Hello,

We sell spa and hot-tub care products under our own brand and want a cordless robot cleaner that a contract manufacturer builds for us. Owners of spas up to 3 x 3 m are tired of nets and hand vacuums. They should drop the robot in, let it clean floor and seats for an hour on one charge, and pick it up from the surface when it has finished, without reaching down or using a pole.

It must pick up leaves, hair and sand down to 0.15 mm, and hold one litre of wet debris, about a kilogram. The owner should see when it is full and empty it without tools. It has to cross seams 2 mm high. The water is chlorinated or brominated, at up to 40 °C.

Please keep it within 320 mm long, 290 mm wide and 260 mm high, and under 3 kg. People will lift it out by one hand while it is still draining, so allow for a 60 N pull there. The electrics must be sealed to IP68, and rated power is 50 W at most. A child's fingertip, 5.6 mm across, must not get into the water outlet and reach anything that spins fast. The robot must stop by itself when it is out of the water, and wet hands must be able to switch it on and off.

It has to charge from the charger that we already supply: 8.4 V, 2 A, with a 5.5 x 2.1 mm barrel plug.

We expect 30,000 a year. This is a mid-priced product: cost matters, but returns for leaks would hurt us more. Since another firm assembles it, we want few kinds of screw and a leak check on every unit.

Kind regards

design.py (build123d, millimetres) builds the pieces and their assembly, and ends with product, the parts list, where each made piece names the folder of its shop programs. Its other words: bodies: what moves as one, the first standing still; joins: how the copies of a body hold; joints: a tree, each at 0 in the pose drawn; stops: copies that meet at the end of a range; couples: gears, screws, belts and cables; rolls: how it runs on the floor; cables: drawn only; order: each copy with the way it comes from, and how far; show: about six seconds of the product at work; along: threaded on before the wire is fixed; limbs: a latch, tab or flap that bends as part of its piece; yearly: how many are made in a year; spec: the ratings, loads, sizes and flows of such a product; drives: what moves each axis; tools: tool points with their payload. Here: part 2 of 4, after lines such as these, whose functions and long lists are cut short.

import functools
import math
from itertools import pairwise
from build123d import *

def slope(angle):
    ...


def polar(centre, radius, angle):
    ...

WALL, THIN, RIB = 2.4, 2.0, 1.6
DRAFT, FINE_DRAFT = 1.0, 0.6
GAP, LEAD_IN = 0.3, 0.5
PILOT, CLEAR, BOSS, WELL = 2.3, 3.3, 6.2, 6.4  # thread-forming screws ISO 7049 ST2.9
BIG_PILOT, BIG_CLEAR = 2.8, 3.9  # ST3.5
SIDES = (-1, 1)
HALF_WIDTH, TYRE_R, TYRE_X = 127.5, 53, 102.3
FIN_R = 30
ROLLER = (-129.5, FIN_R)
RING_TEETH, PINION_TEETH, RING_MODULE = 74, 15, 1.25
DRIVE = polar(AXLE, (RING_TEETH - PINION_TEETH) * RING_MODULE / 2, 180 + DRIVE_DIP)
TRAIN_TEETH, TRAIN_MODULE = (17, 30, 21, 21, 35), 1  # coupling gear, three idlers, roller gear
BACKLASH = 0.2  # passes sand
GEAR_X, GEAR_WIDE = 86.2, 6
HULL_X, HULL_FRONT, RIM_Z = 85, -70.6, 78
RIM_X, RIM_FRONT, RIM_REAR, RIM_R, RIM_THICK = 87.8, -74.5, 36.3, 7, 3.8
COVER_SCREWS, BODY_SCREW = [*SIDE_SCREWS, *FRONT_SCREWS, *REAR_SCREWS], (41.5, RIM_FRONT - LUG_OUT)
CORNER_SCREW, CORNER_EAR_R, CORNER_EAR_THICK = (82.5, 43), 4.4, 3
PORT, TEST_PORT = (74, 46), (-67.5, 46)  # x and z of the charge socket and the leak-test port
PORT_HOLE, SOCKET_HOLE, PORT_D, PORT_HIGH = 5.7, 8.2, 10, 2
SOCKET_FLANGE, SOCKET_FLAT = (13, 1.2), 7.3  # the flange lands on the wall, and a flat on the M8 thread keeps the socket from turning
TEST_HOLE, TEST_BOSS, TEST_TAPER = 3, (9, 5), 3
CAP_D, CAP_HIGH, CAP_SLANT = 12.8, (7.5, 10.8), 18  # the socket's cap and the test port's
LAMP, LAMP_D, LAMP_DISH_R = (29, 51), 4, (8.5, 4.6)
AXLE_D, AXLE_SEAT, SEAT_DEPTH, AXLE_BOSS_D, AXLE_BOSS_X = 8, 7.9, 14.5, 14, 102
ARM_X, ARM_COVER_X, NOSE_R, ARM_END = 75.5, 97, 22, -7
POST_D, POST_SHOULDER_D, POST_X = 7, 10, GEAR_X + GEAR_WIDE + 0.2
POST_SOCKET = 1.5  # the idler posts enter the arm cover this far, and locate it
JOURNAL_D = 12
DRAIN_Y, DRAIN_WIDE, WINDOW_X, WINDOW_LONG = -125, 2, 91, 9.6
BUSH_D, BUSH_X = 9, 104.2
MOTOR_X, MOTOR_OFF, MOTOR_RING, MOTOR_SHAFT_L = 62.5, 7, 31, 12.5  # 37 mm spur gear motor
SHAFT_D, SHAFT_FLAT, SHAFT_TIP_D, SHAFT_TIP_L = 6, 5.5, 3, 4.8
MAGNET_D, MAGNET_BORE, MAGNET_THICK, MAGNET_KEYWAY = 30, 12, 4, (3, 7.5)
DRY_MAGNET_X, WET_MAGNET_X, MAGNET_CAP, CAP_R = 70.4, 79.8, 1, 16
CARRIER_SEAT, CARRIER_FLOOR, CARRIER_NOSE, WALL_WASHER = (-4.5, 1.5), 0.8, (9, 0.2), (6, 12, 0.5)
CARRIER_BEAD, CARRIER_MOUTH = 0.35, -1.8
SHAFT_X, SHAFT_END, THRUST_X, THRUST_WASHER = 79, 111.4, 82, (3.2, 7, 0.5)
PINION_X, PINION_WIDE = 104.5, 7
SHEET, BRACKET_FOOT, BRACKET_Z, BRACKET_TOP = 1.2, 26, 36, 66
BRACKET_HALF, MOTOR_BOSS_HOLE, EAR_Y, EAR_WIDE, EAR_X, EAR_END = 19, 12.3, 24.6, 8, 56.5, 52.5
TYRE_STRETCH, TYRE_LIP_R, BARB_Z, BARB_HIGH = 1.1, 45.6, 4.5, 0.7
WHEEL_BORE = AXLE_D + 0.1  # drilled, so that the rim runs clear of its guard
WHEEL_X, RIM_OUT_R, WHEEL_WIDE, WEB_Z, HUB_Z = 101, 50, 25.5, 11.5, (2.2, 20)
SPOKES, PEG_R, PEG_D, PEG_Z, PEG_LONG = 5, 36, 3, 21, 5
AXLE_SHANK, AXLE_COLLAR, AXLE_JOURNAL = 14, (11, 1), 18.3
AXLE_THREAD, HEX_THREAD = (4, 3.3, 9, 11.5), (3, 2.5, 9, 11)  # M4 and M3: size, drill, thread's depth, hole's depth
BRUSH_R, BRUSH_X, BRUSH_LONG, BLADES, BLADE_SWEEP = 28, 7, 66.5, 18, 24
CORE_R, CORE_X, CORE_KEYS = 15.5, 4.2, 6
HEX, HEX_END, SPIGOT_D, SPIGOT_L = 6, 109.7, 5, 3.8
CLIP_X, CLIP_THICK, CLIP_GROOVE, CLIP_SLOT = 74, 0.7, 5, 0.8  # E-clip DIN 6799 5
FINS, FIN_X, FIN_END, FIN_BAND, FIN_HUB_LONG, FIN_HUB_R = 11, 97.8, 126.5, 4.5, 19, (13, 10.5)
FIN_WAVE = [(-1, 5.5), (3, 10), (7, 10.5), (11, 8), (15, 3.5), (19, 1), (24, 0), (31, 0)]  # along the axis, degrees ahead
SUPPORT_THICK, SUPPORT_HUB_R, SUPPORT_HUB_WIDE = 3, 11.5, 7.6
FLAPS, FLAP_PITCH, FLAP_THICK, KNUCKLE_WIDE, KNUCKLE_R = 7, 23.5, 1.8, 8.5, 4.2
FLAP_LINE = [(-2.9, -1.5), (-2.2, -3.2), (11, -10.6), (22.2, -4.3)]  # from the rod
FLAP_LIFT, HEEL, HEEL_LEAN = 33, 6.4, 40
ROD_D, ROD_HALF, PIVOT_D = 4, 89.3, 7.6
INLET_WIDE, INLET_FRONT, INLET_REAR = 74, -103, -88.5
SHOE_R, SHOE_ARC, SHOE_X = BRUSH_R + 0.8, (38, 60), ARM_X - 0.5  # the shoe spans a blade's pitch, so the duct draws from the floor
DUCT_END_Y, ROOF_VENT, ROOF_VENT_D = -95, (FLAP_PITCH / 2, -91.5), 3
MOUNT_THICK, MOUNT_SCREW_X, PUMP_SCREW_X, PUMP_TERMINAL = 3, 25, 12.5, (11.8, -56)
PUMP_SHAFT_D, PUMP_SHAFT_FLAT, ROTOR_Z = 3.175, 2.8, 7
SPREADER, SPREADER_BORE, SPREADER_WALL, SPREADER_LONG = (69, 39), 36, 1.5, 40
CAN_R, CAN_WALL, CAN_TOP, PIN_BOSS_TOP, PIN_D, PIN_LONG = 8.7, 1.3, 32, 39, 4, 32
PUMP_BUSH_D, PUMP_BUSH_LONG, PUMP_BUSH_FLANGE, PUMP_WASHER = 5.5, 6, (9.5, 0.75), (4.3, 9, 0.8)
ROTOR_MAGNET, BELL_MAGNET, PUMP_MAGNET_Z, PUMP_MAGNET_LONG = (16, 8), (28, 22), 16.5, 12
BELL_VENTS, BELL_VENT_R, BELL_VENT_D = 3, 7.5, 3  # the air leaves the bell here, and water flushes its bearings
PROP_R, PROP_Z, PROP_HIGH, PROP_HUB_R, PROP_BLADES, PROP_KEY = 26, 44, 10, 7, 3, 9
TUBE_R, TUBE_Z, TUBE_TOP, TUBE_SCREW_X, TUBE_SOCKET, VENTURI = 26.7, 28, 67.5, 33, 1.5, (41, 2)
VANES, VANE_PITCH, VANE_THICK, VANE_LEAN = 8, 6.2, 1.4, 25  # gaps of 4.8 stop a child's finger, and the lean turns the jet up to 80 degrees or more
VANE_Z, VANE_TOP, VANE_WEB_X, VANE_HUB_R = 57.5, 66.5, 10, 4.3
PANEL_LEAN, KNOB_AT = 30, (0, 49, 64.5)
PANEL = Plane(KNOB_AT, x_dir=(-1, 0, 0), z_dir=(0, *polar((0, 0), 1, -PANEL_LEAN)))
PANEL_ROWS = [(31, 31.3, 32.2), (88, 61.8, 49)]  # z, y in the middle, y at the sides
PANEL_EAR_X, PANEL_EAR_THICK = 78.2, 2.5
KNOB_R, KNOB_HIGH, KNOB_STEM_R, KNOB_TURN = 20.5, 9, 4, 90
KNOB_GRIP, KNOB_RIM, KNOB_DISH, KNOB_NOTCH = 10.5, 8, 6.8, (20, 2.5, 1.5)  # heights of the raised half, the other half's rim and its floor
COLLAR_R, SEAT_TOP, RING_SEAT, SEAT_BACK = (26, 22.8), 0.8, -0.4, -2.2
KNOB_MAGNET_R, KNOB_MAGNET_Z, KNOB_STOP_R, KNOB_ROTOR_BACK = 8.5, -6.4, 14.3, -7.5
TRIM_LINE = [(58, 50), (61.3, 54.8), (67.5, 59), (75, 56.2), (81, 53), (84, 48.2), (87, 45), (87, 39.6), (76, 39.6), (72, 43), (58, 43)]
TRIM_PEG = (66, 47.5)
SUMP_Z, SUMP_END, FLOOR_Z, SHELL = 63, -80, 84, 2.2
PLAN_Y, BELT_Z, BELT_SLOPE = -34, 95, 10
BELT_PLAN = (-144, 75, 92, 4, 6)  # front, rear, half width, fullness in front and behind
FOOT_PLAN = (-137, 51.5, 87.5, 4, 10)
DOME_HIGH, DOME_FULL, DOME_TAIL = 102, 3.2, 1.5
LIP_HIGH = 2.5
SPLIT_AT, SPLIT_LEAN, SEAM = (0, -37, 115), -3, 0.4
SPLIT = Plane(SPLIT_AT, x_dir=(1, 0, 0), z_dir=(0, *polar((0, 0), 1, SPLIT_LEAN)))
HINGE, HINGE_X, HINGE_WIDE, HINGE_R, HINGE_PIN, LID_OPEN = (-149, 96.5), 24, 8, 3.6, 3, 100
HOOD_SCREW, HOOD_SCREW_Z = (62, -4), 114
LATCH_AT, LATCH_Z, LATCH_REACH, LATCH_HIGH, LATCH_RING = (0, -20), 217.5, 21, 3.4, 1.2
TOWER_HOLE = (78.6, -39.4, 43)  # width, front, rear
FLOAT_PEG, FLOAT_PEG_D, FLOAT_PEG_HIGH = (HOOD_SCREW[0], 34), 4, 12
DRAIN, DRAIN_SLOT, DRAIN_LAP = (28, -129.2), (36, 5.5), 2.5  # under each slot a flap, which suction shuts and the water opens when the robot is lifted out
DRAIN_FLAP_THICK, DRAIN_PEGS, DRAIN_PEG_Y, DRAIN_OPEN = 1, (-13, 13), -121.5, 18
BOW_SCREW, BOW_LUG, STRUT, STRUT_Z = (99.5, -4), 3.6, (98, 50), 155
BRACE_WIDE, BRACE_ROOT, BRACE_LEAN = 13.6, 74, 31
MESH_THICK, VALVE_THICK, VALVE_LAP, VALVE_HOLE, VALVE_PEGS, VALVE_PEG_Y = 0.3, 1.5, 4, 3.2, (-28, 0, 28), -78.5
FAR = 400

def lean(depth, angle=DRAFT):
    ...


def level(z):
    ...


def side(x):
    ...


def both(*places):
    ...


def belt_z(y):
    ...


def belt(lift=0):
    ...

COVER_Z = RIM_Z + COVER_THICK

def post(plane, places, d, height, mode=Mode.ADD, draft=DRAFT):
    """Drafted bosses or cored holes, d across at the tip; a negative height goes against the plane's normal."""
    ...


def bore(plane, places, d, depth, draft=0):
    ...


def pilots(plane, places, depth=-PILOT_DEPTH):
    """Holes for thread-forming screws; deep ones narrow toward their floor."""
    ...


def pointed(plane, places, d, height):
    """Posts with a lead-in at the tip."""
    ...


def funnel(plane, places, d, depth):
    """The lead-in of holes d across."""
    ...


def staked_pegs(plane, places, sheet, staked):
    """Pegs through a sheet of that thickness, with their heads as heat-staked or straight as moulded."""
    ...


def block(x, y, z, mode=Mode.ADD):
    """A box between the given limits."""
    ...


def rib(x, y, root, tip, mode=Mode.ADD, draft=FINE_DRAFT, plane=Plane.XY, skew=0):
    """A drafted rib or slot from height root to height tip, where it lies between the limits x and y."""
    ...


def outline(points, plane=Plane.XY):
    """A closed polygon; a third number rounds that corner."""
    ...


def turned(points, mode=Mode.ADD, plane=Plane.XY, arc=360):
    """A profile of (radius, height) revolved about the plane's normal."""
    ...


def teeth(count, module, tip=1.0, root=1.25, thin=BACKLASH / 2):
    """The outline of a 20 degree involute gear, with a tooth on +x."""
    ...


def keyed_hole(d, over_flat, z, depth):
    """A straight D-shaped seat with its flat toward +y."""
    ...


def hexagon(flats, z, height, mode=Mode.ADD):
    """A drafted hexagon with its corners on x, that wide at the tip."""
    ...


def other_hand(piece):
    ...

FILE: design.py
def make_roller_support():
    """Drawn about the roller's axis, with x toward the rear; its tail hangs in the slot of the duct's wall."""
    wall, foot, top = INLET_REAR - ROLLER[0], 30.05 - ROLLER[1], SUMP_Z - 0.1 - ROLLER[1]
    half, reach = SUPPORT_THICK / 2, SHOE_R - GAP
    with BuildPart() as support:
        turned([(0, -half), (NOSE_R, -half, half - 0.2), (NOSE_R, half, half - 0.2), (0, half)])
        under_shoe = [polar((0, 0), reach, a) for a in (SHOE_ARC[0] - 2, sum(SHOE_ARC) / 2, SHOE_ARC[1] + 2)]
        extrude(outline([(8, foot), (wall + 4.2, foot), (wall + 4.2, top), (wall - 4, top), (wall - 7, 15, 5), *under_shoe, (8, 15)]), half, both=True)
        for way in SIDES:
            post(level(way * SUPPORT_THICK / 2), [(0, 0)], 2 * SUPPORT_HUB_R, way * (SUPPORT_HUB_WIDE - SUPPORT_THICK) / 2, draft=0)
            turned([(SPIGOT_D / 2 + 2.2, way * 1.2), (SUPPORT_HUB_R - THIN, way * 1.2), (SUPPORT_HUB_R - THIN, way * 5), (SPIGOT_D / 2 + 2.2, way * 5)], Mode.SUBTRACT)
            bore(level(way * SUPPORT_HUB_WIDE / 2), [(0, 0)], SPIGOT_D + 0.2, -way * SUPPORT_HUB_WIDE / 2, FINE_DRAFT)
            for angle in SHOE_ARC:  # baffles that close the gap between the brushes under the shoe
                for span, wide in (((SUPPORT_HUB_R - 1, CORE_R + 2), SUPPORT_HUB_WIDE / 2), ((CORE_R + 1.4, reach - 0.4), BRUSH_X - 0.4)):
                    rib(span, (-0.7, 0.7), way, way * wide, plane=Plane.XY.rotated((0, 0, angle)))
            for x in (wall - 0.4 - 1.8, wall + THIN + 0.4):
                block((x, x + 1.8), (foot, top), (0, way * 4.3))
    return support.part


def make_flap():
    """Acetal, which sinks, so that it hangs on the floor; drawn about its rod, which lies along x."""
    with BuildPart() as flap:
        with BuildSketch(side(0)):
            with BuildLine():
                FilletPolyline(*FLAP_LINE, radius=[2, 7])
                offset(amount=FLAP_THICK / 2, side=Side.BOTH)
            make_face()
        extrude(amount=(FLAP_PITCH - 0.6) / 2, both=True, taper=FINE_DRAFT)
        with BuildSketch(side(0)):
            Circle(KNUCKLE_R)
            Polygon((0.1 - KNUCKLE_R, -0.1), (-3.9, -6.4), (-0.2, -7), (0.2, -4.6), (4, -6.6), (KNUCKLE_R - 0.1, 0.5), align=None)
            with Locations(Location(polar((0, 0), HEEL / 2, 90 - HEEL_LEAN), 90 - HEEL_LEAN)):
                Rectangle(HEEL, RIB)  # heel that meets the stop
        extrude(amount=KNUCKLE_WIDE / 2, both=True, taper=FINE_DRAFT)
        for way in SIDES:
            bore(side(way * KNUCKLE_WIDE / 2), [(0, 0)], ROD_D + 0.25, -way * KNUCKLE_WIDE / 2, FINE_DRAFT)
            funnel(side(way * KNUCKLE_WIDE / 2), [(0, 0)], ROD_D + 0.3, -way * GAP)
    return flap.part


def make_flap_rod():
    with BuildPart() as rod:
        Cylinder(ROD_D / 2, 2 * ROD_HALF)
        chamfer(rod.edges().filter_by(GeomType.CIRCLE), LEAD_IN)
    return rod.part


def make_pivot_cap():
    long = WINDOW_X - HULL_X - 0.3
    with BuildPart() as cap:
        turned([(ROD_D / 2 + 0.3, 0), (PIVOT_D / 2, 0), (PIVOT_D / 2 - 0.1, long, 0.6), (0, long), (0, ROD_HALF - HULL_X - 0.1), (ROD_D / 2 - 0.02, ROD_HALF - HULL_X - 0.1), (ROD_D / 2 - 0.02, 0.3)])
    return cap.part


# ---------------------------------------------------------------- drives; round pieces are drawn about z, which points outward

MOTOR_THREADS = [polar((0, -MOTOR_OFF), MOTOR_RING / 2, a) for a in range(30, 360, 60)]
MOTOR_HOLES = MOTOR_THREADS[::2]  # screws may enter 3 mm at most


def bracket_face():
    """The motor bracket's upright face, about the drive shaft: across, up. Each wing ends where its ear's bend begins."""
    foot, top, bend = BRACKET_FOOT - DRIVE[1], BRACKET_TOP - DRIVE[1], BRACKET_Z - SHEET - DRIVE[1]
    inner, outer = EAR_Y - EAR_WIDE / 2, EAR_Y + EAR_WIDE / 2
    return [(outer, foot, 2), (outer, bend), (inner, bend), (inner, bend - 2, 0.7), (BRACKET_HALF, bend - 2, 0.7), (BRACKET_HALF, top, 12)]


def make_motor_bracket():
    """Zinc-coated sheet with two ears, drawn about the drive shaft with x outward."""
    seat = BRACKET_Z - DRIVE[1]
    with BuildPart() as bracket:
        right = bracket_face()
        extrude(outline(right + [(-u, *rest) for u, *rest in right[::-1]], side(0)), SHEET)
        for way in SIDES:
            with BuildSketch(Plane.XZ.offset(-way * EAR_Y)), Locations((-SHEET, seat - SHEET)):
                Circle(2 * SHEET)
                Circle(SHEET, mode=Mode.SUBTRACT)
                Rectangle(2 * SHEET, 2 * SHEET, align=(Align.MIN, Align.MIN), mode=Mode.INTERSECT)
            extrude(amount=EAR_WIDE / 2, both=True)
            near, far, end = way * (EAR_Y - EAR_WIDE / 2), way * (EAR_Y + EAR_WIDE / 2), EAR_END - MOTOR_X
            extrude(outline([(-SHEET, near), (-SHEET, far), (end, far, 2), (end, near, 2)], level(seat)), SHEET)
        bore(level(seat), [(EAR_X - MOTOR_X, s * EAR_Y) for s in SIDES], CLEAR, SHEET)
        bore(side(0), [(0, 0)], MOTOR_BOSS_HOLE, SHEET)
        bore(side(0), [(u, -v) for u, v in MOTOR_HOLES], CLEAR, SHEET)
    return bracket.part


def magnet_key(play, mode=Mode.ADD):
    """The key in a drive magnet's bore, or with no play its keyway."""
    half, reach = MAGNET_KEYWAY[0] / 2 - play, MAGNET_KEYWAY[1] - play
    block((-half, half), (1 - MAGNET_BORE / 2, -reach), (0, MAGNET_THICK), mode)


def make_magnet_carrier():
    """The dry half of the coupling: the magnet, on z = 0, snaps behind a bead, and the pull seats it in this cup. The cup slides on the motor's D shaft,
    and its greased nose bears on the wall's washer, so that no thrust reaches the gearbox."""
    hub, r, floor, rim = MAGNET_BORE / 2 - 0.1, MAGNET_D / 2, MAGNET_THICK + CARRIER_FLOOR, MAGNET_D / 2 + 1.4
    (start, seat_end), (nose_d, nose_high) = CARRIER_SEAT, CARRIER_NOSE
    with BuildPart() as carrier:
        turned([(0, start), (hub - LEAD_IN, start), (hub - 0.05, start + LEAD_IN), (hub + 0.05, MAGNET_THICK), (r + 0.15, MAGNET_THICK), (r + 0.2, 0.2), (r - CARRIER_BEAD, -0.4),
                (r + GAP, CARRIER_MOUTH), (rim + 0.1, CARRIER_MOUTH), (rim, floor, 0.8), (0, floor)])
        post(level(floor), [(0, 0)], nose_d, nose_high, draft=0)
        magnet_key(0.1)
        keyed_hole(SHAFT_D + 0.1, SHAFT_FLAT + 0.1, start, seat_end - start)
        funnel(level(start), [(0, 0)], SHAFT_D + 0.1, LEAD_IN)
        bore(level(floor + nose_high), [(0, 0)], SHAFT_D + 0.3, seat_end - floor - nose_high, DRAFT)
    return carrier.part


def make_drive_magnet():
    with BuildPart() as magnet:
        turned([(MAGNET_BORE / 2, 0), (MAGNET_D / 2, 0), (MAGNET_D / 2, MAGNET_THICK), (MAGNET_BORE / 2, MAGNET_THICK)])
        magnet_key(0, Mode.SUBTRACT)
    return magnet.part


def make_coupling_gear():
    """The wet half of the coupling with the first gear of the roller's train. Its open side lies on z = 0, and the magnets draw its hub onto a washer that is bonded to the hull."""
    back, top, rim = MAGNET_THICK + 1.8, GEAR_X + GEAR_WIDE - WET_MAGNET_X, MAGNET_D / 2 + THIN
    thrust = THRUST_X + THRUST_WASHER[2] - WET_MAGNET_X
    with BuildPart() as gear:
        turned([(4.2, 0), (MAGNET_BORE / 2 - 0.1, 0), (MAGNET_BORE / 2 - 0.04, MAGNET_THICK), (MAGNET_D / 2 - 0.045, MAGNET_THICK), (MAGNET_D / 2 - 0.005, 0), (CAP_R, 0), (CAP_R + 0.05, -MAGNET_CAP), (rim, -MAGNET_CAP), (rim - 0.1, back, 0.8), (0, back), (0, thrust), (4.1, thrust)])
        magnet_key(0.1)
        extrude(level(back) * teeth(TRAIN_TEETH[0], TRAIN_MODULE), top - back)
        turned([(4.55, top), (4.65, top - 5), (5.75, top - 5), (5.85, top)], Mode.SUBTRACT)
        keyed_hole(SHAFT_D - 0.06, SHAFT_FLAT - 0.06, MAGNET_THICK, top - MAGNET_THICK)
        bore(level(thrust), [(0, 0)], SHAFT_TIP_D + 0.4, MAGNET_THICK - thrust)
    return gear.part


def make_magnet_cap():
    with BuildPart() as cap:
        turned([(4.2, 0), (CAP_R + 0.04, 0), (CAP_R, MAGNET_CAP), (4.2, MAGNET_CAP)])
    return cap.part


SHAFT_LONG = SHAFT_END - SHAFT_X
SHAFT_FLATS = (GEAR_X + GEAR_WIDE - SHAFT_X, PINION_X - SHAFT_X)  # the journal lies between them


def make_drive_shaft():
    r, tip = SHAFT_D / 2, SHAFT_TIP_D / 2
    with BuildPart() as shaft:
        turned([(0, 0), (tip - LEAD_IN, 0), (tip, LEAD_IN), (tip, SHAFT_TIP_L, 0.2), (r - LEAD_IN, SHAFT_TIP_L), (r, SHAFT_TIP_L + LEAD_IN), (r, SHAFT_LONG - LEAD_IN), (r - LEAD_IN, SHAFT_LONG), (0, SHAFT_LONG)])
        block((-r, r), (SHAFT_FLAT - r, r), (0, SHAFT_FLATS[0]), Mode.SUBTRACT)
        block((-r, r), (SHAFT_FLAT - r, r), (SHAFT_FLATS[1], SHAFT_LONG), Mode.SUBTRACT)
    return shaft.part


def make_drive_bush():
    """Water-lubricated; its flange lies under z = 0."""
    long, r = BUSH_X - ARM_COVER_X + WALL, BUSH_D / 2 + 0.04
    with BuildPart() as bush:
        turned([(0, -THIN), (6, -THIN), (6, 0), (r + lean(long, FINE_DRAFT), 0), (r, long, 0.3), (0, long)])
        bore(level(-THIN), [(0, 0)], SHAFT_D + 0.25, long + THIN, FINE_DRAFT)
    return bush.part


def make_pinion():
    with BuildPart() as pinion:
        extrude(teeth(PINION_TEETH, RING_MODULE), PINION_WIDE)
        turned([(4.7, PINION_WIDE), (4.8, THIN), (6.1, THIN), (6.2, PINION_WIDE)], Mode.SUBTRACT)
        keyed_hole(SHAFT_D - 0.09, SHAFT_FLAT - 0.09, PINION_WIDE, -PINION_WIDE)
    return pinion.part


def webbed_gear(count, hub_r):
    """A gear of the roller's train, cored out between hub and rim."""
    rim = (count / 2 - 1.25) * TRAIN_MODULE - 1.9
    extrude(teeth(count, TRAIN_MODULE), GEAR_WIDE)
    turned([(hub_r, GEAR_WIDE), (hub_r + 0.1, THIN), (rim - 0.1, THIN), (rim, GEAR_WIDE)], Mode.SUBTRACT)


def idler(count):
    """Its hub is sunk for the arm cover's socket."""
    with BuildPart() as gear:
        webbed_gear(count, POST_D / 2 + THIN)
        bore(level(GEAR_WIDE), [(0, 0)], POST_D + 2 * THIN + 1, -POST_SOCKET)
        bore(Plane.XY, [(0, 0)], POST_D + 0.2, GEAR_WIDE, FINE_DRAFT)
        funnel(Plane.XY, [(0, 0)], POST_D + 0.3, GAP)
    return gear.part


def make_large_idler():
    return idler(TRAIN_TEETH[1])


def make_small_idler():
    return idler(TRAIN_TEETH[2])


def make_roller_gear():
    """Its hubs are the roller's journals in arm and cover."""
    inner, outer = CLIP_X + CLIP_SLOT + 0.05 - GEAR_X, FIN_X - GEAR_X
    with BuildPart() as gear:
        webbed_gear(TRAIN_TEETH[4], JOURNAL_D / 2 + 0.6)
        pointed(Plane.XY, [(0, 0)], JOURNAL_D - 0.2, inner)
        pointed(level(GEAR_WIDE), [(0, 0)], JOURNAL_D - 0.15, outer - GEAR_WIDE)
        hexagon(HEX + 0.15, inner, -inner, Mode.SUBTRACT)
        hexagon(HEX + 0.15, outer, -outer, Mode.SUBTRACT)
    return gear.part


# ---------------------------------------------------------------- rear wheels

def make_wheel():
    """Rim, web and hub in one, with the ring gear inside the rim and a barb outside it that keeps the tyre on."""
    root, web_top = (RING_TEETH / 2 + 1.25) * RING_MODULE, WEB_Z + WALL
    barb, hub = RIM_OUT_R + BARB_HIGH, AXLE_D / 2 + 2.6
    with BuildPart() as wheel:
        turned([(root + 0.3, 0), (RIM_OUT_R - 0.1, 0), (RIM_OUT_R, BARB_Z), (barb, BARB_Z), (barb, BARB_Z + 1), (RIM_OUT_R + 0.05, BARB_Z + 3.5), (RIM_OUT_R - 0.2, WHEEL_WIDE), (root - 0.1, WHEEL_WIDE), (root - 0.3, web_top, 0.8),
                (hub + 0.1, web_top, 0.8), (hub, HUB_Z[1]), (0, HUB_Z[1]), (0, HUB_Z[0]), (hub, HUB_Z[0]), (hub + 0.15, WEB_Z, 0.8), (root + 0.1, WEB_Z)])
        with BuildSketch(level(WEB_Z)):
            Circle(root + 1)
            add(teeth(RING_TEETH, RING_MODULE, tip=1.25, root=0.75, thin=-BACKLASH / 2), mode=Mode.SUBTRACT)
        extrude(amount=-8)
        for k in range(SPOKES):
            rib((hub - 1, root + 0.5), (-RIB / 2, RIB / 2), web_top - 1, HUB_Z[1] - 1, plane=Plane.XY.rotated((0, 0, 360 * k / SPOKES)))
        pegs = [polar((0, 0), PEG_R, 360 * k / SPOKES) for k in range(SPOKES)]
        post(level(web_top - 1), pegs, BOSS, PEG_Z + 1 - web_top)
        bore(level(PEG_Z), pegs, PEG_D - 0.12, web_top - PEG_Z, 0.75)
        bore(level(HUB_Z[0]), [(0, 0)], WHEEL_BORE, HUB_Z[1] - HUB_Z[0])
    return wheel.part


def make_tyre():
    """Its lip closes over the wheel cap's edge. The bore is drawn free and the tread as stretched."""
    wide, seat = HALF_WIDTH - TYRE_X, WHEEL_X + WHEEL_WIDE - TYRE_X
    with BuildPart() as tyre:
        free = RIM_OUT_R - TYRE_STRETCH
        turned([(free + 0.1, 0), (TYRE_R, 0, 1), (TYRE_R, wide, 1.2), (TYRE_LIP_R, wide), (TYRE_LIP_R, seat), (free - 0.2, seat)])
    return tyre.part


def make_wheel_cap():
    """A dished five-spoke face, set in the wheel by five pegs and kept there by the tyre's lip; z = 0 is their shoulder."""
    crown, edge = HALF_WIDTH - 0.2 - WHEEL_X - PEG_Z, RIM_OUT_R - 2.7
    with BuildPart() as cap:
        turned([(0, crown), (14, crown), (16, crown - 1), (edge - 5, crown - 2), (edge - 3, crown - 0.9), (edge, crown - 0.9), (edge, crown - 3.8), (16, crown - 3), (13, crown - THIN), (0, crown - THIN)])
        with BuildSketch(), PolarLocations(0, SPOKES, 180 / SPOKES):
            add(outline([(18, 0, 2.5), (35.5, -16.5, 3), (40.5, 0, 30), (35.5, 16.5, 3)]))
        extrude(amount=crown + 1, mode=Mode.SUBTRACT)
        pegs = [polar((0, 0), PEG_R, 360 * k / SPOKES) for k in range(SPOKES)]
        post(level(2.6), pegs, 3.8, -2.6, draft=3)
        post(Plane.XY, pegs, PEG_D, -PEG_LONG, draft=0.75)
    return cap.part


def tapped_end(end, d, drill, thread, depth):
    """A countersunk blind thread in the end of a shaft."""
    r, point = drill / 2, drill / 2 * slope(31)
    turned([(0, end), (d / 2 + 0.2, end), (d / 2, end - 0.2), (d / 2, end - thread), (r, end - thread), (r, end - depth), (0, end - depth - point)], Mode.SUBTRACT)


AXLE_END = AXLE_COLLAR[1] + AXLE_JOURNAL
STUB_PROFILE = [(0, -AXLE_SHANK), (AXLE_D / 2 - LEAD_IN, -AXLE_SHANK), (AXLE_D / 2 - 0.01, 2 * LEAD_IN - AXLE_SHANK), (AXLE_D / 2 - 0.01, 0), (AXLE_COLLAR[0] / 2, 0), (AXLE_COLLAR[0] / 2, AXLE_COLLAR[1]),
                (AXLE_D / 2, AXLE_COLLAR[1]), (AXLE_D / 2, AXLE_END - LEAD_IN), (AXLE_D / 2 - LEAD_IN, AXLE_END), (0, AXLE_END)]


def make_stub_axle():
    """Cold-headed; its shank lies under z = 0, and the knurl on it is drawn smooth."""
    with BuildPart() as axle:
        turned(STUB_PROFILE)
        tapped_end(AXLE_END, *AXLE_THREAD)
    return axle.part


# ---------------------------------------------------------------- rollers and finned wheels

CORE_LONG = CLIP_X - 0.2 - CORE_X
HEX_LONG = HEX_END - CORE_X
GROOVE_AT = CLIP_X - CORE_X - (CLIP_SLOT - CLIP_THICK) / 2


def make_roller_core():
    """Drawn about its middle; ribs key it to the brush."""
    half = CORE_LONG / 2
    with BuildPart() as core:
        tip = CORE_R - lean(half, 0.75)
        turned([(0, 0), (CORE_R, 0), (tip, half - 1), (tip - 1, half - 1), (tip - 1, half), (tip - 2.2, half), (CORE_R - 3.3, 1.2, 0.8), (5.7, 1.2, 0.8), (5.3, half), (0, half)])
        for k in range(CORE_KEYS):
            rib((CORE_R - 1.5, CORE_R + 0.7), (-1, 1), 0, half - 1, plane=Plane.XY.rotated((0, 0, 360 * k / CORE_KEYS)))
        hexagon(HEX + 0.15, half, -half, Mode.SUBTRACT)
        mirror(about=Plane.XY)
    return core.part


def make_brush():
    """A sleeve with swept blades, drawn about its middle."""
    bore_r, sleeve = CORE_R - 0.5, CORE_R + 2.6
    with BuildPart() as brush:
        with BuildSketch():
            Circle(sleeve)
            with PolarLocations(0, BLADES):
                Polygon(polar((0, 0), sleeve - 0.5, BLADE_SWEEP - 3.4), polar((0, 0), BRUSH_R, -1.3), polar((0, 0), BRUSH_R, 1.3), polar((0, 0), sleeve - 0.5, BLADE_SWEEP + 5.4), align=None)
            Circle(bore_r, mode=Mode.SUBTRACT)
            with PolarLocations(CORE_R, CORE_KEYS):
                Rectangle(2.2, 2.6, mode=Mode.SUBTRACT)
        extrude(amount=BRUSH_LONG / 2, both=True)
    return brush.part


def make_roller_axle():
    """Hexagon bar with a journal for the support under z = 0, a clip groove and a tapped end."""
    land, out = HEX / 2 - 0.2, HEX / 2 + 0.8
    with BuildPart() as axle:
        with BuildSketch():
            RegularPolygon(HEX / 2, 6, major_radius=False)
        extrude(amount=HEX_LONG)
        turned([(0, 0), (land, 0), (out, out - land), (out, HEX_LONG - out + land), (land, HEX_LONG), (0, HEX_LONG)], Mode.INTERSECT)
        turned([(0, 0), (SPIGOT_D / 2, 0), (SPIGOT_D / 2, LEAD_IN - SPIGOT_L), (SPIGOT_D / 2 - LEAD_IN, -SPIGOT_L), (0, -SPIGOT_L)])
        turned([(CLIP_GROOVE / 2, GROOVE_AT), (HEX, GROOVE_AT), (HEX, GROOVE_AT + CLIP_SLOT), (CLIP_GROOVE / 2, GROOVE_AT + CLIP_SLOT)], Mode.SUBTRACT)
        tapped_end(HEX_LONG, *HEX_THREAD)
    return axle.part


FIN_SCREW_Z = HEX_END + GAP + WALL - FIN_X


def make_fin_hub():
    root, tip = FIN_HUB_R
    socket = FIN_SCREW_Z - WALL
    with BuildPart() as hub:
        turned([(0, 0), (5.4, 0), (5.6, FIN_HUB_LONG - THIN), (tip - 1.9, FIN_HUB_LONG - THIN), (root - THIN, 0), (root, 0), (tip, FIN_HUB_LONG, 2), (WELL / 2 + 0.1, FIN_HUB_LONG), (WELL / 2, FIN_SCREW_Z), (0, FIN_SCREW_Z)])
        hexagon(HEX + 0.15, 0, socket, Mode.SUBTRACT)
        bore(level(socket), [(0, 0)], CLEAR, WALL)
    return hub.part


def fins(sunk=0):
    """Eleven wavy fins on a band, moulded over the hub; sunk draws them on into it."""
    root, tip = FIN_HUB_R
    long = FIN_END - FIN_X
    with BuildPart() as fin:
        for z, ahead in FIN_WAVE:
            with BuildSketch(level(z).rotated((0, 0, -ahead))), Locations((20, 0)):
                Rectangle(25, 2.1 - z / 30)
        loft()
    with BuildPart() as wheel:
        turned([(0, -2), (root + THIN + 0.4, -2), (root + THIN - 1, FIN_BAND), (0, FIN_BAND)])
        with PolarLocations(0, FINS):
            add(fin.part)
        seat = FIN_HUB_LONG - 2.6
        foot = root + (tip - root) * seat / FIN_HUB_LONG
        turned([(root - sunk, 0), (FIN_R, 0, 3), (FIN_R, long), (FIN_R - 9, long - 0.5, 2), (tip + 4, FIN_HUB_LONG + 3, 14), (foot, seat), *[(foot - sunk, seat)] * bool(sunk)], Mode.INTERSECT)
    return wheel.part


@functools.cache
def make_right_fin_wheel():
    return fins()


def make_left_fin_wheel():
    with BuildPart() as wheel:
        mirror(make_right_fin_wheel(), about=Plane.XZ)
    return wheel.part


# ---------------------------------------------------------------- pump, drawn in the pump's frame

def make_pump_mount():
    with BuildPart() as mount:
        with BuildSketch():
            Circle(17)
            SlotCenterToCenter(2 * MOUNT_SCREW_X, 12)
        extrude(amount=MOUNT_THICK)
        bore(Plane.XY, [(0, 0)], 13.1, MOUNT_THICK)
        bore(Plane.XY, both((PUMP_SCREW_X, 0), (MOUNT_SCREW_X, 0)), CLEAR, MOUNT_THICK)
    return mount.part


def spreader_section():
    """A ring round the motor inside a band that lines the tower; screws and leads pass between them."""
    with BuildSketch() as rooms:
        SlotOverall(*(size - 2 * SPREADER_WALL for size in SPREADER))
        Circle(SPREADER_BORE / 2 + SPREADER_WALL + 0.1, mode=Mode.SUBTRACT)
        fillet(rooms.vertices().filter_by(lambda v: 1 < abs(v.X) < SPREADER_BORE / 3), 0.8)
    with BuildSketch() as section:
        SlotOverall(*SPREADER)
        Circle(SPREADER_BORE / 2, mode=Mode.SUBTRACT)
        add(rooms.sketch, mode=Mode.SUBTRACT)
    return section.sketch


def make_heat_spreader():
    """An aluminium profile, bonded on the motor with heat-conducting silicone and pasted into the tower. It leads the motor's 8 W
    through 70 square centimetres of wet wall at 2.4 K/W, so that the motor stays near 60 C in water of 40 C."""
    with BuildPart() as spreader:
        extrude(spreader_section(), -SPREADER_LONG)
    return spreader.part


def make_pump_rotor():
    seat, r, end = PUMP_MAGNET_Z, ROTOR_MAGNET[1] / 2 - 0.03, PUMP_MAGNET_Z + PUMP_MAGNET_LONG
    with BuildPart() as rotor:
        turned([(0, ROTOR_Z), (4, ROTOR_Z), (4.1, seat - THIN), (ROTOR_MAGNET[0] / 2, seat - THIN), (ROTOR_MAGNET[0] / 2, seat), (r, seat), (r - 0.13, end), (2, end), (1.8, seat), (0, seat)])
        keyed_hole(PUMP_SHAFT_D + 0.08, PUMP_SHAFT_FLAT + 0.08, ROTOR_Z, seat - ROTOR_Z)
    return rotor.part


def ring_magnet(outside, inside):
    with BuildPart() as magnet:
        turned([(inside / 2, 0), (outside / 2, 0), (outside / 2, PUMP_MAGNET_LONG), (inside / 2, PUMP_MAGNET_LONG)])
    return magnet.part


def make_rotor_magnet():
    return ring_magnet(*ROTOR_MAGNET)


def make_bell_magnet():
    return ring_magnet(*BELL_MAGNET)


BELL_ENDS = (PIN_BOSS_TOP + PUMP_WASHER[2] + PUMP_BUSH_FLANGE[1], PROP_Z + PROP_HIGH + 1.5)  # of its bore


def make_pump_bell():
    """The wet rotor: it holds the outer magnet, runs on two bushes in its reamed bore and drives the propeller by a hexagon."""
    r, seat, (low, high) = BELL_MAGNET[0] / 2 + 0.03, PUMP_MAGNET_Z + PUMP_MAGNET_LONG, BELL_ENDS
    with BuildPart() as bell:
        turned([(r + 0.15, PUMP_MAGNET_Z - 0.5), (r + 2.2, PUMP_MAGNET_Z - 0.5), (r + 2, seat + 2, 3), (PROP_HUB_R, low + 2), (5.8, PROP_Z), (0, PROP_Z),
                (0, low), (5.6, low), (r - 1, seat + 1.5), (r - 1, seat), (r, seat)])
        hexagon(PROP_KEY, PROP_Z, high - PROP_Z)
        bore(level(low), [(0, 0)], PUMP_BUSH_D, high - low)
        bore(level(seat), [polar((0, 0), BELL_VENT_R, 360 * k / BELL_VENTS) for k in range(BELL_VENTS)], BELL_VENT_D, PROP_Z - seat)
    return bell.part


BLADE_ROWS = [(PROP_HUB_R - 2, 4.0, 3.7), (13, 7.5, 3.4), (20, 10, 3), (PROP_R + 1, 11, 2.6)]  # radius, half chord, half rise; right-handed


def blade(under=0.8, over=0.8, grow=1):
    with BuildPart() as sheet:
        mid = PROP_Z + PROP_HIGH / 2
        loft([outline([(-c * grow, mid - h * grow - under), (c * grow, mid + h * grow - under), (c * grow, mid + h * grow + over), (-c * grow, mid - h * grow + over)], side(r)) for r, c, h in BLADE_ROWS])
    return sheet.part


def make_propeller():
    with BuildPart() as propeller:
        one = blade()
        with PolarLocations(0, PROP_BLADES):
            add(one)
        post(level(PROP_Z), [(0, 0)], 2 * PROP_R, PROP_HIGH, Mode.INTERSECT, 0)
        post(level(PROP_Z), [(0, 0)], 2 * PROP_HUB_R, PROP_HIGH, draft=FINE_DRAFT)
        hexagon(PROP_KEY - 0.06, PROP_Z, PROP_HIGH + 1.5, Mode.SUBTRACT)
    return propeller.part


VANE_SHIFT = (VANE_TOP - VANE_Z) * slope(VANE_LEAN)
VANE_YS = [(k - (VANES - 1) / 2) * VANE_PITCH for k in range(VANES)]
VANE_LINE = [(y + way * (VANE_SHIFT + VANE_THICK) / 2, z) for y in VANE_YS for way, z in ((-1, VANE_TOP), (1, VANE_Z))]  # the parting, through each vane and across each gap

def guard_walls(root, tip, beyond):
    """Bore, hub and two webs of the guard, as one half of the mould drafts them on its side of the parting."""
    with BuildPart() as walls:
        post(level(root), [(0, 0)], 2 * TUBE_R + THIN, tip - root, draft=0)
        bore(level(tip), [(0, 0)], 2 * (TUBE_R - lean(tip - root, FINE_DRAFT)), root - tip, FINE_DRAFT)
        for x in (-VANE_WEB_X, VANE_WEB_X):
            rib((x - 0.6, x + 0.6), (1.1 - TUBE_R, TUBE_R - 1.1), root, tip)
        post(level(root), [(0, 0)], 2 * VANE_HUB_R, tip - root, draft=FINE_DRAFT)
        extrude(outline([(-FAR, VANE_TOP), *VANE_LINE, (FAR, VANE_Z), (FAR, beyond), (-FAR, beyond)], side(0)), FAR, both=True, mode=Mode.INTERSECT)
    return walls.part


def make_thrust_tube():
    """The propeller's duct. Its vanes are the finger guard, take the swirl out and turn the jet upright; their hub holds the pin's end."""
    out, pin_top, hub_z = TUBE_R + THIN, CAN_TOP + PIN_LONG, BELL_ENDS[1] + PUMP_BUSH_FLANGE[1] + 0.5
    ears, groove = both((TUBE_SCREW_X, 0)), TUBE_R + 0.5
    with BuildPart() as vanes:
        for y in VANE_YS:
            corners = [(y + (shift + way * VANE_THICK) / 2, z) for shift, way, z in ((VANE_SHIFT, -1, VANE_Z), (VANE_SHIFT, 1, VANE_Z), (-VANE_SHIFT, 1, VANE_TOP), (-VANE_SHIFT, -1, VANE_TOP))]
            extrude(outline(corners, side(0)), out, both=True)
        post(level(VANE_Z), [(0, 0)], 2 * TUBE_R + RIB, VANE_TOP - VANE_Z, Mode.INTERSECT, 0)
    with BuildPart() as tube:
        turned([(TUBE_R + 1.4, TUBE_Z), (out + 0.55, TUBE_Z), (out + 0.1, TUBE_TOP, 0.8), (TUBE_R + 0.1, TUBE_TOP, 0.6), (TUBE_R + 0.1, VANE_TOP), (groove, VANE_TOP), (groove, VANE_Z),
                (TUBE_R, VANE_Z), (TUBE_R + 0.3, TUBE_Z + 4)])
        add([guard_walls(VANE_Z, VANE_TOP, FAR), guard_walls(VANE_TOP, VANE_Z, 0), vanes.part])
        post(level(VANE_Z), [(0, 0)], 2 * VANE_HUB_R - 0.2, hub_z - VANE_Z, draft=0)
        bore(level(hub_z), [(0, 0)], PIN_D + 0.04, pin_top + 0.2 - hub_z, FINE_DRAFT)
        funnel(level(hub_z), [(0, 0)], PIN_D + 0.2, GAP)
        # ears, whose sockets centre the tube on the cover's bosses
        with BuildSketch(level(TUBE_Z)):
            SlotCenterToCenter(2 * TUBE_SCREW_X, BOSS + 2.6)
            Circle(out, mode=Mode.SUBTRACT)
        extrude(amount=WALL)
        post(level(TUBE_Z), ears, BOSS + 2.6, -TUBE_SOCKET, draft=0)
        bore(level(TUBE_Z - TUBE_SOCKET), ears, BOSS + 0.06, TUBE_SOCKET, 5)
        bore(level(TUBE_Z), ears, CLEAR, WALL)
        bore(Plane.XZ.offset(TUBE_R - 1), [(0, VENTURI[0])], VENTURI[1], 5)  # draws air from under the dome
    return tube.part


# ---------------------------------------------------------------- rear panel and knob

def panel_body(inset=0):
    """All that lies in front of the rear panel's face."""
    with BuildPart() as body:
        for z, middle, edge in PANEL_ROWS:
            back = inset / math.cos(math.radians(PANEL_LEAN))
            with BuildSketch(level(z)):
                with BuildLine():
                    ThreePointArc((-RIM_X, edge - back), (0, middle - back), (RIM_X, edge - back))
                    Polyline((RIM_X, edge - back), (RIM_X, 0), (-RIM_X, 0), (-RIM_X, edge - back))
                make_face()
        loft(ruled=True)
    return body.part


def on_panel(x, y, z):
    """Where a point lies, seen square to the panel."""
    local = PANEL.to_local_coords(Vector(x, y, z))
    return local.X, local.Y


KNOB_STOP_ASIDE = math.degrees(math.asin(3.5 / KNOB_STOP_R))
PANEL_EAR_Z = RIM_Z - CORNER_EAR_THICK - PANEL_EAR_THICK


def make_rear_panel():
    with BuildPart() as band:
        add(panel_body(-1))
        add(panel_body(0.6), mode=Mode.SUBTRACT)
        with BuildSketch(PANEL):
            for s in SIDES:
                add(outline([(s * 29, 1, 1), (s * 29, 8, 1), (s * 71, 4, 1), (s * 66, -1, 1)]))
            with Locations(*[on_panel(x, 41, z) for x, z in both(LAMP)]):
                Circle(LAMP_DISH_R[0])
                Circle(LAMP_DISH_R[1], mode=Mode.SUBTRACT)
        extrude(amount=20, both=True, mode=Mode.INTERSECT)
    with BuildPart() as collar:
        turned([(KNOB_R + 0.4, -1.5), (COLLAR_R[0], -1.5), (COLLAR_R[1], KNOB_HIGH - 0.4, 0.6), (KNOB_R + 0.7, KNOB_HIGH - 0.4)])
        split(bisect_by=Plane((0, 1, 0), z_dir=(0, 1, 0.05)), keep=Keep.BOTTOM)
        for x in (-7.5, 7.5):  # drain slots
            rib((x - 1, x + 1), (-30, -15), KNOB_HIGH, 2.5, Mode.SUBTRACT)
        bore(level(KNOB_HIGH), [(0, -COLLAR_R[0] - 0.4)], 6, 1.5 - KNOB_HIGH, 6)  # index flute
    with BuildPart() as panel:
        add(panel_body())
        add(panel_body(THIN), mode=Mode.SUBTRACT)
        add(band.part, mode=Mode.SUBTRACT)
        post(PANEL.offset(SEAT_BACK), [(0, 0)], 2 * KNOB_R + 4, SEAT_TOP - SEAT_BACK, draft=0)
        bore(PANEL.offset(SEAT_TOP), [(0, 0)], 2 * KNOB_R + 2, 5)
        bore(PANEL.offset(SEAT_BACK), [(0, 0)], 2 * KNOB_STOP_R + 6, -2)
        turned([(5.3, SEAT_TOP), (5.3, RING_SEAT), (7.7, RING_SEAT), (7.7, SEAT_TOP)], Mode.SUBTRACT, PANEL)  # groove of the friction ring
        right = [(HULL_X, -32, 1), (HULL_X, -14), (PANEL_EAR_X, -11), (PANEL_EAR_X, 7.5), (PANEL_EAR_X - 1.5, 9), (PANEL_EAR_X - 1.5, 11.5), (57, 14.5), (56, 18.5), (24, 19.6)]
        extrude(outline(right + [(-u, *rest) for u, *rest in right[::-1]], PANEL), 30, both=True, mode=Mode.INTERSECT)
        add(PANEL * collar.part)
        # slotted ears for the corner screws
        x, y = CORNER_SCREW
        ear = [(PANEL_EAR_X - 0.4, y - 1), (x - BIG_CLEAR / 2, y - 1), (x - BIG_CLEAR / 2, y + 2.4, 1.8), (x + BIG_CLEAR / 2, y + 2.4, 1.8), (x + BIG_CLEAR / 2, y - 1), (x + 4.4, y - 1), (x + 4.4, y + 6, 3), (PANEL_EAR_X - 0.4, y + 6)]
        for s in SIDES:
            extrude(outline([(s * u, *rest) for u, *rest in ear], level(PANEL_EAR_Z)), PANEL_EAR_THICK, dir=(0, 0, 1))
        # the knob's bearing and stops, and the openings for caps and light pipes
        bore(PANEL.offset(SEAT_BACK - 1), [(0, 0)], 2 * KNOB_STEM_R + GAP, 6)
        post(PANEL.offset(SEAT_BACK + 0.5), [polar((0, 0), KNOB_STOP_R, a) for a in (KNOB_STOP_ASIDE + 180, 90 - KNOB_STOP_ASIDE)], 3, -3.3, draft=0)
        with BuildSketch(PANEL):
            with Locations(*[on_panel(x, 36.8, z) for x, z in (PORT, TEST_PORT)]):
                SlotOverall(17, 13.8, rotation=90)
            with Locations(*[on_panel(x, 40.4, z) for x, z in both(LAMP)]):
                SlotOverall(6.6, LAMP_D + 0.6, rotation=90)
        extrude(amount=15, both=True, mode=Mode.SUBTRACT)
    return panel.part


KNOB_RING_Z = RING_SEAT + 1.6  # the friction ring is squeezed from 2
KNOB_STEM_END = KNOB_ROTOR_BACK + THIN


def make_knob():
    """Drawn in the panel's frame. The lower half stands proud as the grip, with a notch in its edge; the upper half is dished inside a rim."""
    under, skirt = KNOB_DISH - THIN, SEAT_TOP + 0.4
    with BuildPart() as grip:
        turned([(0, KNOB_GRIP), (KNOB_R - 0.15, KNOB_GRIP, 0.8), (KNOB_R - 0.08, under), (0, under)])
        split(bisect_by=Plane((0, 0, KNOB_GRIP), z_dir=(0, 1, slope(3))), keep=Keep.BOTTOM)
        wide, long, deep = KNOB_NOTCH
        rib((-wide / 2, wide / 2), (-long, long), KNOB_GRIP, KNOB_GRIP - deep, Mode.SUBTRACT, 20)
    with BuildPart() as knob:
        turned([(0, KNOB_DISH), (KNOB_R - 4, KNOB_DISH, 4), (KNOB_R - 1.7, KNOB_RIM), (KNOB_R - 0.12, KNOB_RIM, 0.6), (KNOB_R - 0.08, under), (KNOB_R, skirt), (KNOB_R - 1.8, skirt), (KNOB_R - 1.9, under),
                (7.3, under), (7.2, KNOB_RING_Z), (5.5, KNOB_RING_Z), (5.4, under), (KNOB_STEM_R + 0.05, under), (KNOB_STEM_R - 0.1, KNOB_STEM_END), (0, KNOB_STEM_END)])
        add(grip.part)
        with BuildSketch(level(under)):  # the grip is cored out
            Circle(KNOB_R - THIN)
            Circle(7.5, mode=Mode.SUBTRACT)
            with Locations((0, -long - 1.5)):
                Rectangle(2 * KNOB_R, 2 * KNOB_R, align=(Align.CENTER, Align.MIN), mode=Mode.SUBTRACT)
        extrude(amount=KNOB_GRIP - THIN - under, taper=DRAFT, mode=Mode.SUBTRACT)
        block((-5, 5), (KNOB_STEM_R - 1.1, 5), (KNOB_STEM_END, SEAT_BACK + 0.1), Mode.SUBTRACT)
        pilots(level(KNOB_STEM_END), [(0, 0)], under - KNOB_STEM_END)
    return knob.part


def make_knob_rotor():
    """Behind the panel: it runs between two stops, and the switch magnet is potted in a pocket that the panel closes."""
    face = SEAT_BACK - 0.05
    with BuildPart() as rotor:
        with BuildSketch(level(face)):
            Circle(12.4)
            with Locations((-KNOB_STOP_R + 2, 0)):
                Rectangle(8, 4)
        extrude(amount=-THIN)
        post(level(face), [(0, 0)], 2 * KNOB_STEM_R + 3.6, KNOB_ROTOR_BACK - face)
        post(level(face), [(KNOB_MAGNET_R, 0)], 8.4, KNOB_ROTOR_BACK - face)
        bore(level(face), [(KNOB_MAGNET_R, 0)], 6.15, KNOB_MAGNET_Z - face)
        keyed_hole(2 * KNOB_STEM_R - 0.1, 2 * KNOB_STEM_R - 1.1, KNOB_STEM_END, face - KNOB_STEM_END)
        bore(level(KNOB_ROTOR_BACK), [(0, 0)], CLEAR, THIN)
    return rotor.part


def cap_end(z):
    return Plane((0, 0, z), x_dir=(1, 0, 0), z_dir=(0, slope(CAP_SLANT), 1))


def make_socket_cap():
    """A bung with a skirt for the charge socket; z = 0 is the hull's wall."""
    skirt, nose = SOCKET_FLANGE[1] + 0.1, SOCKET_FLANGE[1] + PORT_HIGH
    with BuildPart() as cap:
        turned([(PORT_D / 2 - 0.1, skirt), (CAP_D / 2, skirt), (CAP_D / 2 - 0.2, 12), (0, 12), (0, -2.5), (PORT_HOLE / 2 - 0.2, -2.5), (PORT_HOLE / 2 + 0.4, -1.5), (PORT_HOLE / 2 + 0.4, nose), (PORT_D / 2 - 0.1, nose)])
        split(bisect_by=cap_end(CAP_HIGH[0]), keep=Keep.BOTTOM)
        fillet(cap.faces().sort_by(Axis.Z)[-1].edges(), 0.8)
    return cap.part


def make_test_port_cap():
    """Solvent-cemented on the port's tapered boss after the leak test, for good; z = 0 is the hull's wall."""
    with BuildPart() as room:
        post(Plane.XY, [(0, 0)], TEST_BOSS[0] + 0.06 - 2 * lean(14 - TEST_BOSS[1], TEST_TAPER), 14, draft=TEST_TAPER)
        split(bisect_by=cap_end(CAP_HIGH[1] - WALL), keep=Keep.BOTTOM)
    with BuildPart() as cap:
        post(Plane.XY, [(0, 0)], CAP_D - 0.5, 14)
        split(bisect_by=cap_end(CAP_HIGH[1]), keep=Keep.BOTTOM)
        fillet(cap.faces().sort_by(Axis.Z)[-1].edges(), 0.6)
        bore(cap_end(CAP_HIGH[1]), [(0, 0)], 8.5, -0.6, 35)
        add(room.part, mode=Mode.SUBTRACT)
    return cap.part


def make_light_pipe():
    with BuildPart() as pipe:
        turned([(0, -WALL), (LAMP_D / 2 - 0.1, -WALL), (LAMP_D / 2 - 0.05, 0), (3.5, 0), (3.5, 1.2), (LAMP_D / 2, 1.2), (LAMP_D / 2 - 0.1, 9.4, 1.2), (0, 9.4)])
    return pipe.part


@functools.cache
def make_right_trim():
    """The yellow corner piece between hull and body; the corner screw runs through it."""
    with BuildPart() as trim:
        extrude(outline([(*p, 0.8) for p in TRIM_LINE], level(FLOOR_Z)), -3)
        post(level(FLOOR_Z - 1), [CORNER_SCREW], 6.6, RIM_Z + 1 - FLOOR_Z)
        bore(level(RIM_Z), [CORNER_SCREW], BIG_CLEAR, FLOOR_Z - RIM_Z, FINE_DRAFT)
        post(level(FLOOR_Z), [TRIM_PEG], 3, THIN, draft=0)
    return trim.part


def make_left_trim():
    return other_hand(make_right_trim())


# ---------------------------------------------------------------- body, hood, lid and handle

def plan(front, rear, half, full_front, full_rear, height, inset=0, count=22):
    """A full oval seen from above; height gives z for each y."""
    def point(t):
        ahead = math.sin(t) < 0
        power, reach = (full_front, PLAN_Y - front - inset) if ahead else (full_rear, rear - PLAN_Y - inset)
        norm = (abs(math.cos(t)) ** power + abs(math.sin(t)) ** power) ** (-1 / power)
        y = PLAN_Y + reach * norm * math.sin(t)
        return Vector((half - inset) * norm * math.cos(t), y, height(y))

    steps = 2 * count + 4
    points = [point(2 * math.pi * k / steps + math.pi / 2) for k in range(steps)]
    return Face(Wire(Edge.make_spline(points, periodic=True, parameters=list(range(steps + 1)))))


def belt_plan(lift=0, inset=0):
    return plan(*BELT_PLAN, lambda y: belt_z(y) + lift, inset)


def tub(inset=0):
    """The body's outside, or with an inset what lies within it."""
    rows = [plan(*FOOT_PLAN, lambda y: SUMP_Z, inset), belt_plan(0 if inset else -1, WALL + inset)]
    with BuildPart() as shape:
        loft(rows + [belt_plan(LIP_HIGH + 2, WALL + inset - 0.1)] * bool(inset), ruled=True)
    return shape.part


@functools.cache
def dome(inset=0):
    """Lid and hood as one solid: full in front, falling away behind the pump's outlet."""
    front, rear, half, *full = BELT_PLAN
    high, rows = DOME_HIGH - inset, []
    for k, share in enumerate((-0.08, 0.04, 0.16, 0.28, 0.4, 0.51, 0.61, 0.7, 0.78, 0.85, 0.905, 0.945, 0.973, 0.989, 0.997)):
        wide, tail = ((1 - max(share, 0) ** n) ** (1 / n) - 0.022 * share * (1 - share) for n in (DOME_FULL, DOME_TAIL))
        tail += 0.04 * share**4
        round_off = [n - (n - 2.4) * max(share, 0) ** 6 for n in full]
        rows.append(plan(PLAN_Y - (PLAN_Y - front - inset) * wide, PLAN_Y + (rear - PLAN_Y - inset) * tail, (half - inset) * wide, *round_off, lambda y: belt_z(y) + high * share))
    with BuildPart() as shape:
        loft(rows)
    return shape.part


def step_block(rise=0):
    """The room that the hull takes under the body's floor."""
    extrude(outline([(SUMP_END - rise - 0.4, SUMP_Z - 1), (FAR, SUMP_Z - 1), (FAR, FLOOR_Z + rise), (SUMP_END - rise, FLOOR_Z + rise)], side(0)), FAR, both=True, mode=Mode.SUBTRACT)


def body_room(inset):
    with BuildPart() as room:
        add(tub(inset))
        step_block(inset * THIN / SHELL)
        split(bisect_by=level(SUMP_Z + inset * THIN / SHELL), keep=Keep.TOP)
    return room.part


BOW_SCREW_Z = belt_z(BOW_SCREW[1]) - 0.8
STRUT_FOOT = belt_z(STRUT[1]) - 0.8
BODY_SCREW_Z = COVER_Z + THIN


def hole_section(z, grow=0):
    with BuildSketch(level(z)) as hole, Locations((0, (TOWER_HOLE[1] + TOWER_HOLE[2]) / 2)):
        RectangleRounded(TOWER_HOLE[0] + 2 * grow, TOWER_HOLE[2] - TOWER_HOLE[1] + 2 * grow, 5 + grow)
    return hole.sketch


@functools.cache
def strut_brace():
    """The lug under the handle's right strut, with two gussets that lead its pull down the body's wall."""
    (x, y), half = STRUT, BRACE_WIDE / 2
    with BuildPart() as gussets:
        for s in SIDES:
            rib((BRACE_ROOT, x + 1), (y + s * (half - 0.7), y + s * (half - 0.7 - RIB)), STRUT_FOOT + 2, FLOOR_Z + 4)
        split(bisect_by=Plane((x + 1, y, STRUT_FOOT - 5), z_dir=(-1, 0, slope(BRACE_LEAN))), keep=Keep.TOP)
    with BuildPart() as brace:
        extrude(outline([(BRACE_ROOT, y - half), (x + half, y - half, half - 0.5), (x + half, y + half, half - 0.5), (BRACE_ROOT, y + half)], level(STRUT_FOOT + 3)), -8)
        split(bisect_by=belt(-4), keep=Keep.TOP)
        add(gussets.part)
        split(bisect_by=belt(-0.2), keep=Keep.BOTTOM)
    return brace.part


@functools.cache
def hinge_lug():
    """It stands on two gussets, and its nose stops the open lid."""
    (y, z), x = HINGE, HINGE_X + 1.5 * HINGE_WIDE + GAP
    with BuildPart() as lug:
        extrude(outline([(y - 4.4, z - 2.8), (y + 11.4, z - 21), (y + 8.8, z - 2.8)], side(x)), HINGE_WIDE / 2, both=True)
        rib((x - 1.4, x + 1.4), (y - 5, y + 13), z - 22, z - 2, Mode.SUBTRACT, DRAFT)
        extrude(outline([(y - 8, z + 4.2), (y - 4, z - 4, 3), (y + 9.1, z - 6), (y + 8.8, z - 2.4), (y + 4, z - 2.4), (y + 3.6, z + 3, 2), (y - 4, z + 4.8)], side(x)), HINGE_WIDE / 2, both=True)
    return lug.part


def shoe(inset=0):
    """The trough in the body's floor that closes the duct over the brushes, or with an inset what lies within it."""
    (_, low), (front, _) = (polar(ROLLER, SHOE_R, angle) for angle in SHOE_ARC)
    with BuildPart() as trough:
        rib((inset - SHOE_X, SHOE_X - inset), (front + inset, INLET_FRONT - 0.3 - inset), SUMP_Z + 1 + inset, low + 1.5 * inset)
        bore(side(-FAR / 2), [ROLLER], 2 * (SHOE_R + inset), FAR)
    return trough.part


def make_body(staked=True):
    """The open tub round filter and pump; its flange carries lid and hood. Four pegs are heat-staked over the drain flaps."""
    floor, sump, half = FLOOR_Z + THIN, SUMP_Z + THIN, INLET_WIDE / 2
    with BuildPart() as corner_bosses:
        post(level(FLOOR_Z), both(CORNER_SCREW), 7, 11.5)
    with BuildPart() as body:
        add(tub())
        step_block()
        add([strut_brace(), other_hand(strut_brace())])
        post(level(FLOOR_Z + 10), both(CORNER_SCREW), 7.2, -10)
        extrude(belt_plan(-WALL), WALL, dir=(0, 0, 1))
        extrude(belt_plan(-1, SHELL + 0.9), 1 + LIP_HIGH, dir=(0, 0, 1))
        add(body_room(SHELL) - corner_bosses.part, mode=Mode.SUBTRACT)
        # throat with its spigot for the filter, the shoe with the duct's end walls, and two drains
        rib((-half - RIB, half + RIB), (INLET_FRONT - RIB, INLET_REAR + RIB), sump - 1, sump + 3)
        add(shoe())
        for s in SIDES:
            rib((s * (SHOE_X - RIB), s * (SHOE_X - 0.1)), (INLET_FRONT - 1, DUCT_END_Y - 0.6), SUMP_Z + 1, 52)
        add(shoe(THIN), mode=Mode.SUBTRACT)
        rib((-half, half), (INLET_FRONT, INLET_REAR), sump + 3, SUMP_Z, Mode.SUBTRACT)
        with BuildSketch(level(SUMP_Z)), Locations(*both(DRAIN)):
            SlotOverall(*DRAIN_SLOT)
        extrude(amount=THIN, mode=Mode.SUBTRACT)
        staked_pegs(level(SUMP_Z), both(*[(DRAIN[0] + x, DRAIN_PEG_Y) for x in DRAIN_PEGS]), -DRAIN_FLAP_THICK, staked)
        # collar that stands on the hull cover round the tower
        extrude(hole_section(FLOOR_Z + 1, THIN), COVER_Z - FLOOR_Z - 1, taper=DRAFT)
        extrude(hole_section(floor), COVER_Z - floor, taper=DRAFT, mode=Mode.SUBTRACT)
        # screw seats
        post(level(FLOOR_Z + 1), both(BODY_SCREW), WELL + 2 * THIN, COVER_Z - FLOOR_Z - 1)
        bore(level(floor), both(BODY_SCREW), WELL, BODY_SCREW_Z - floor, DRAFT)
        bore(level(COVER_Z), both(BODY_SCREW), CLEAR, THIN)
        bore(level(FLOOR_Z), both(CORNER_SCREW), BIG_PILOT, 9.5)
        bore(level(FLOOR_Z), both(TRIM_PEG), 2.92, THIN)
        post(level(floor - 1), both(HOOD_SCREW), BOSS, HOOD_SCREW_Z + 1 - floor, draft=FINE_DRAFT)
        pilots(level(HOOD_SCREW_Z), both(HOOD_SCREW), floor + 2 - HOOD_SCREW_Z)
        post(level(floor), both(FLOAT_PEG), FLOAT_PEG_D, FLOAT_PEG_HIGH)
        # lugs and struts for the handle
        (x, y), root, r = BOW_SCREW, BELT_PLAN[2] - 3, 4.5
        for s in SIDES:
            extrude(outline([(s * root, y - r), (s * (x + r), y - r, r - 0.5), (s * (x + r), y + r, r - 0.5), (s * root, y + r + 3)], level(BOW_SCREW_Z)), -BOW_LUG)
        post(level(STRUT_FOOT - 1), both(STRUT), WELL + 2 * THIN, STRUT_Z + 1 - STRUT_FOOT, draft=FINE_DRAFT)
        bore(level(STRUT_FOOT - 5), both(STRUT), WELL, STRUT_Z - THIN + 5 - STRUT_FOOT, FINE_DRAFT)
        bore(level(STRUT_Z), both(STRUT), CLEAR, -THIN)
        bore(level(BOW_SCREW_Z), both(BOW_SCREW), CLEAR, -BOW_LUG)
        add([hinge_lug(), other_hand(hinge_lug())])
        bore(side(-FAR / 2), [HINGE], HINGE_PIN - 0.04, FAR)
    return body.part


DRAIN_LINE = [(s * (DRAIN_SLOT[0] / 2 + DRAIN_LAP), y, 3) for y, ways in ((DRAIN[1] - DRAIN_SLOT[1] / 2 - DRAIN_LAP - DRAIN_PEG_Y, SIDES), (4.8, SIDES[::-1])) for s in ways]


def make_drain_flap():
    """Drawn about its pegs."""
    with BuildPart() as flap:
        extrude(outline(DRAIN_LINE), DRAIN_FLAP_THICK)
        bore(Plane.XY, [(x, 0) for x in DRAIN_PEGS], VALVE_HOLE, DRAIN_FLAP_THICK)
    return flap.part


@functools.cache
def dome_shell():
    with BuildPart() as shell:
        add(dome())
        split(bisect_by=belt(), keep=Keep.TOP)
        add(dome(SHELL), mode=Mode.SUBTRACT)
    return shell.part


LATCH_PAD = (0, LATCH_AT[1] - LATCH_REACH + 3)


def make_lid():
    y, z = HINGE
    with BuildPart() as lid:
        add(dome_shell())
        split(bisect_by=SPLIT.offset(-SEAM), keep=Keep.BOTTOM)
        rib((-12, 12), (LATCH_PAD[1] - 1, LATCH_PAD[1] + 1), LATCH_Z - 4.3, LATCH_Z, draft=3)  # finger rib, which the latch bears on
        for s in SIDES:
            with BuildSketch(side(s * (HINGE_X + HINGE_WIDE / 2))):
                with Locations(HINGE):
                    Circle(HINGE_R)
                Polygon((y, z - 0.9), (y + 6.6, z - 0.9), (y + 6.6, z + 4.4), (y, z + HINGE_R), align=None)
            extrude(amount=HINGE_WIDE / 2, both=True)
        bore(side(-FAR / 2), [HINGE], HINGE_PIN + 0.2, FAR)
    return lid.part


LATCH_TOP = LATCH_Z + LATCH_RING + LATCH_HIGH


def dome_slice(inset, start, end):
    """A slice of the dome along the seam, above the body's lip."""
    with BuildPart() as shape:
        add(dome(inset))
        split(bisect_by=SPLIT.offset(start), keep=Keep.TOP)
        split(bisect_by=SPLIT.offset(end), keep=Keep.BOTTOM)
        split(bisect_by=belt(LIP_HIGH + GAP), keep=Keep.TOP)
    return shape.part
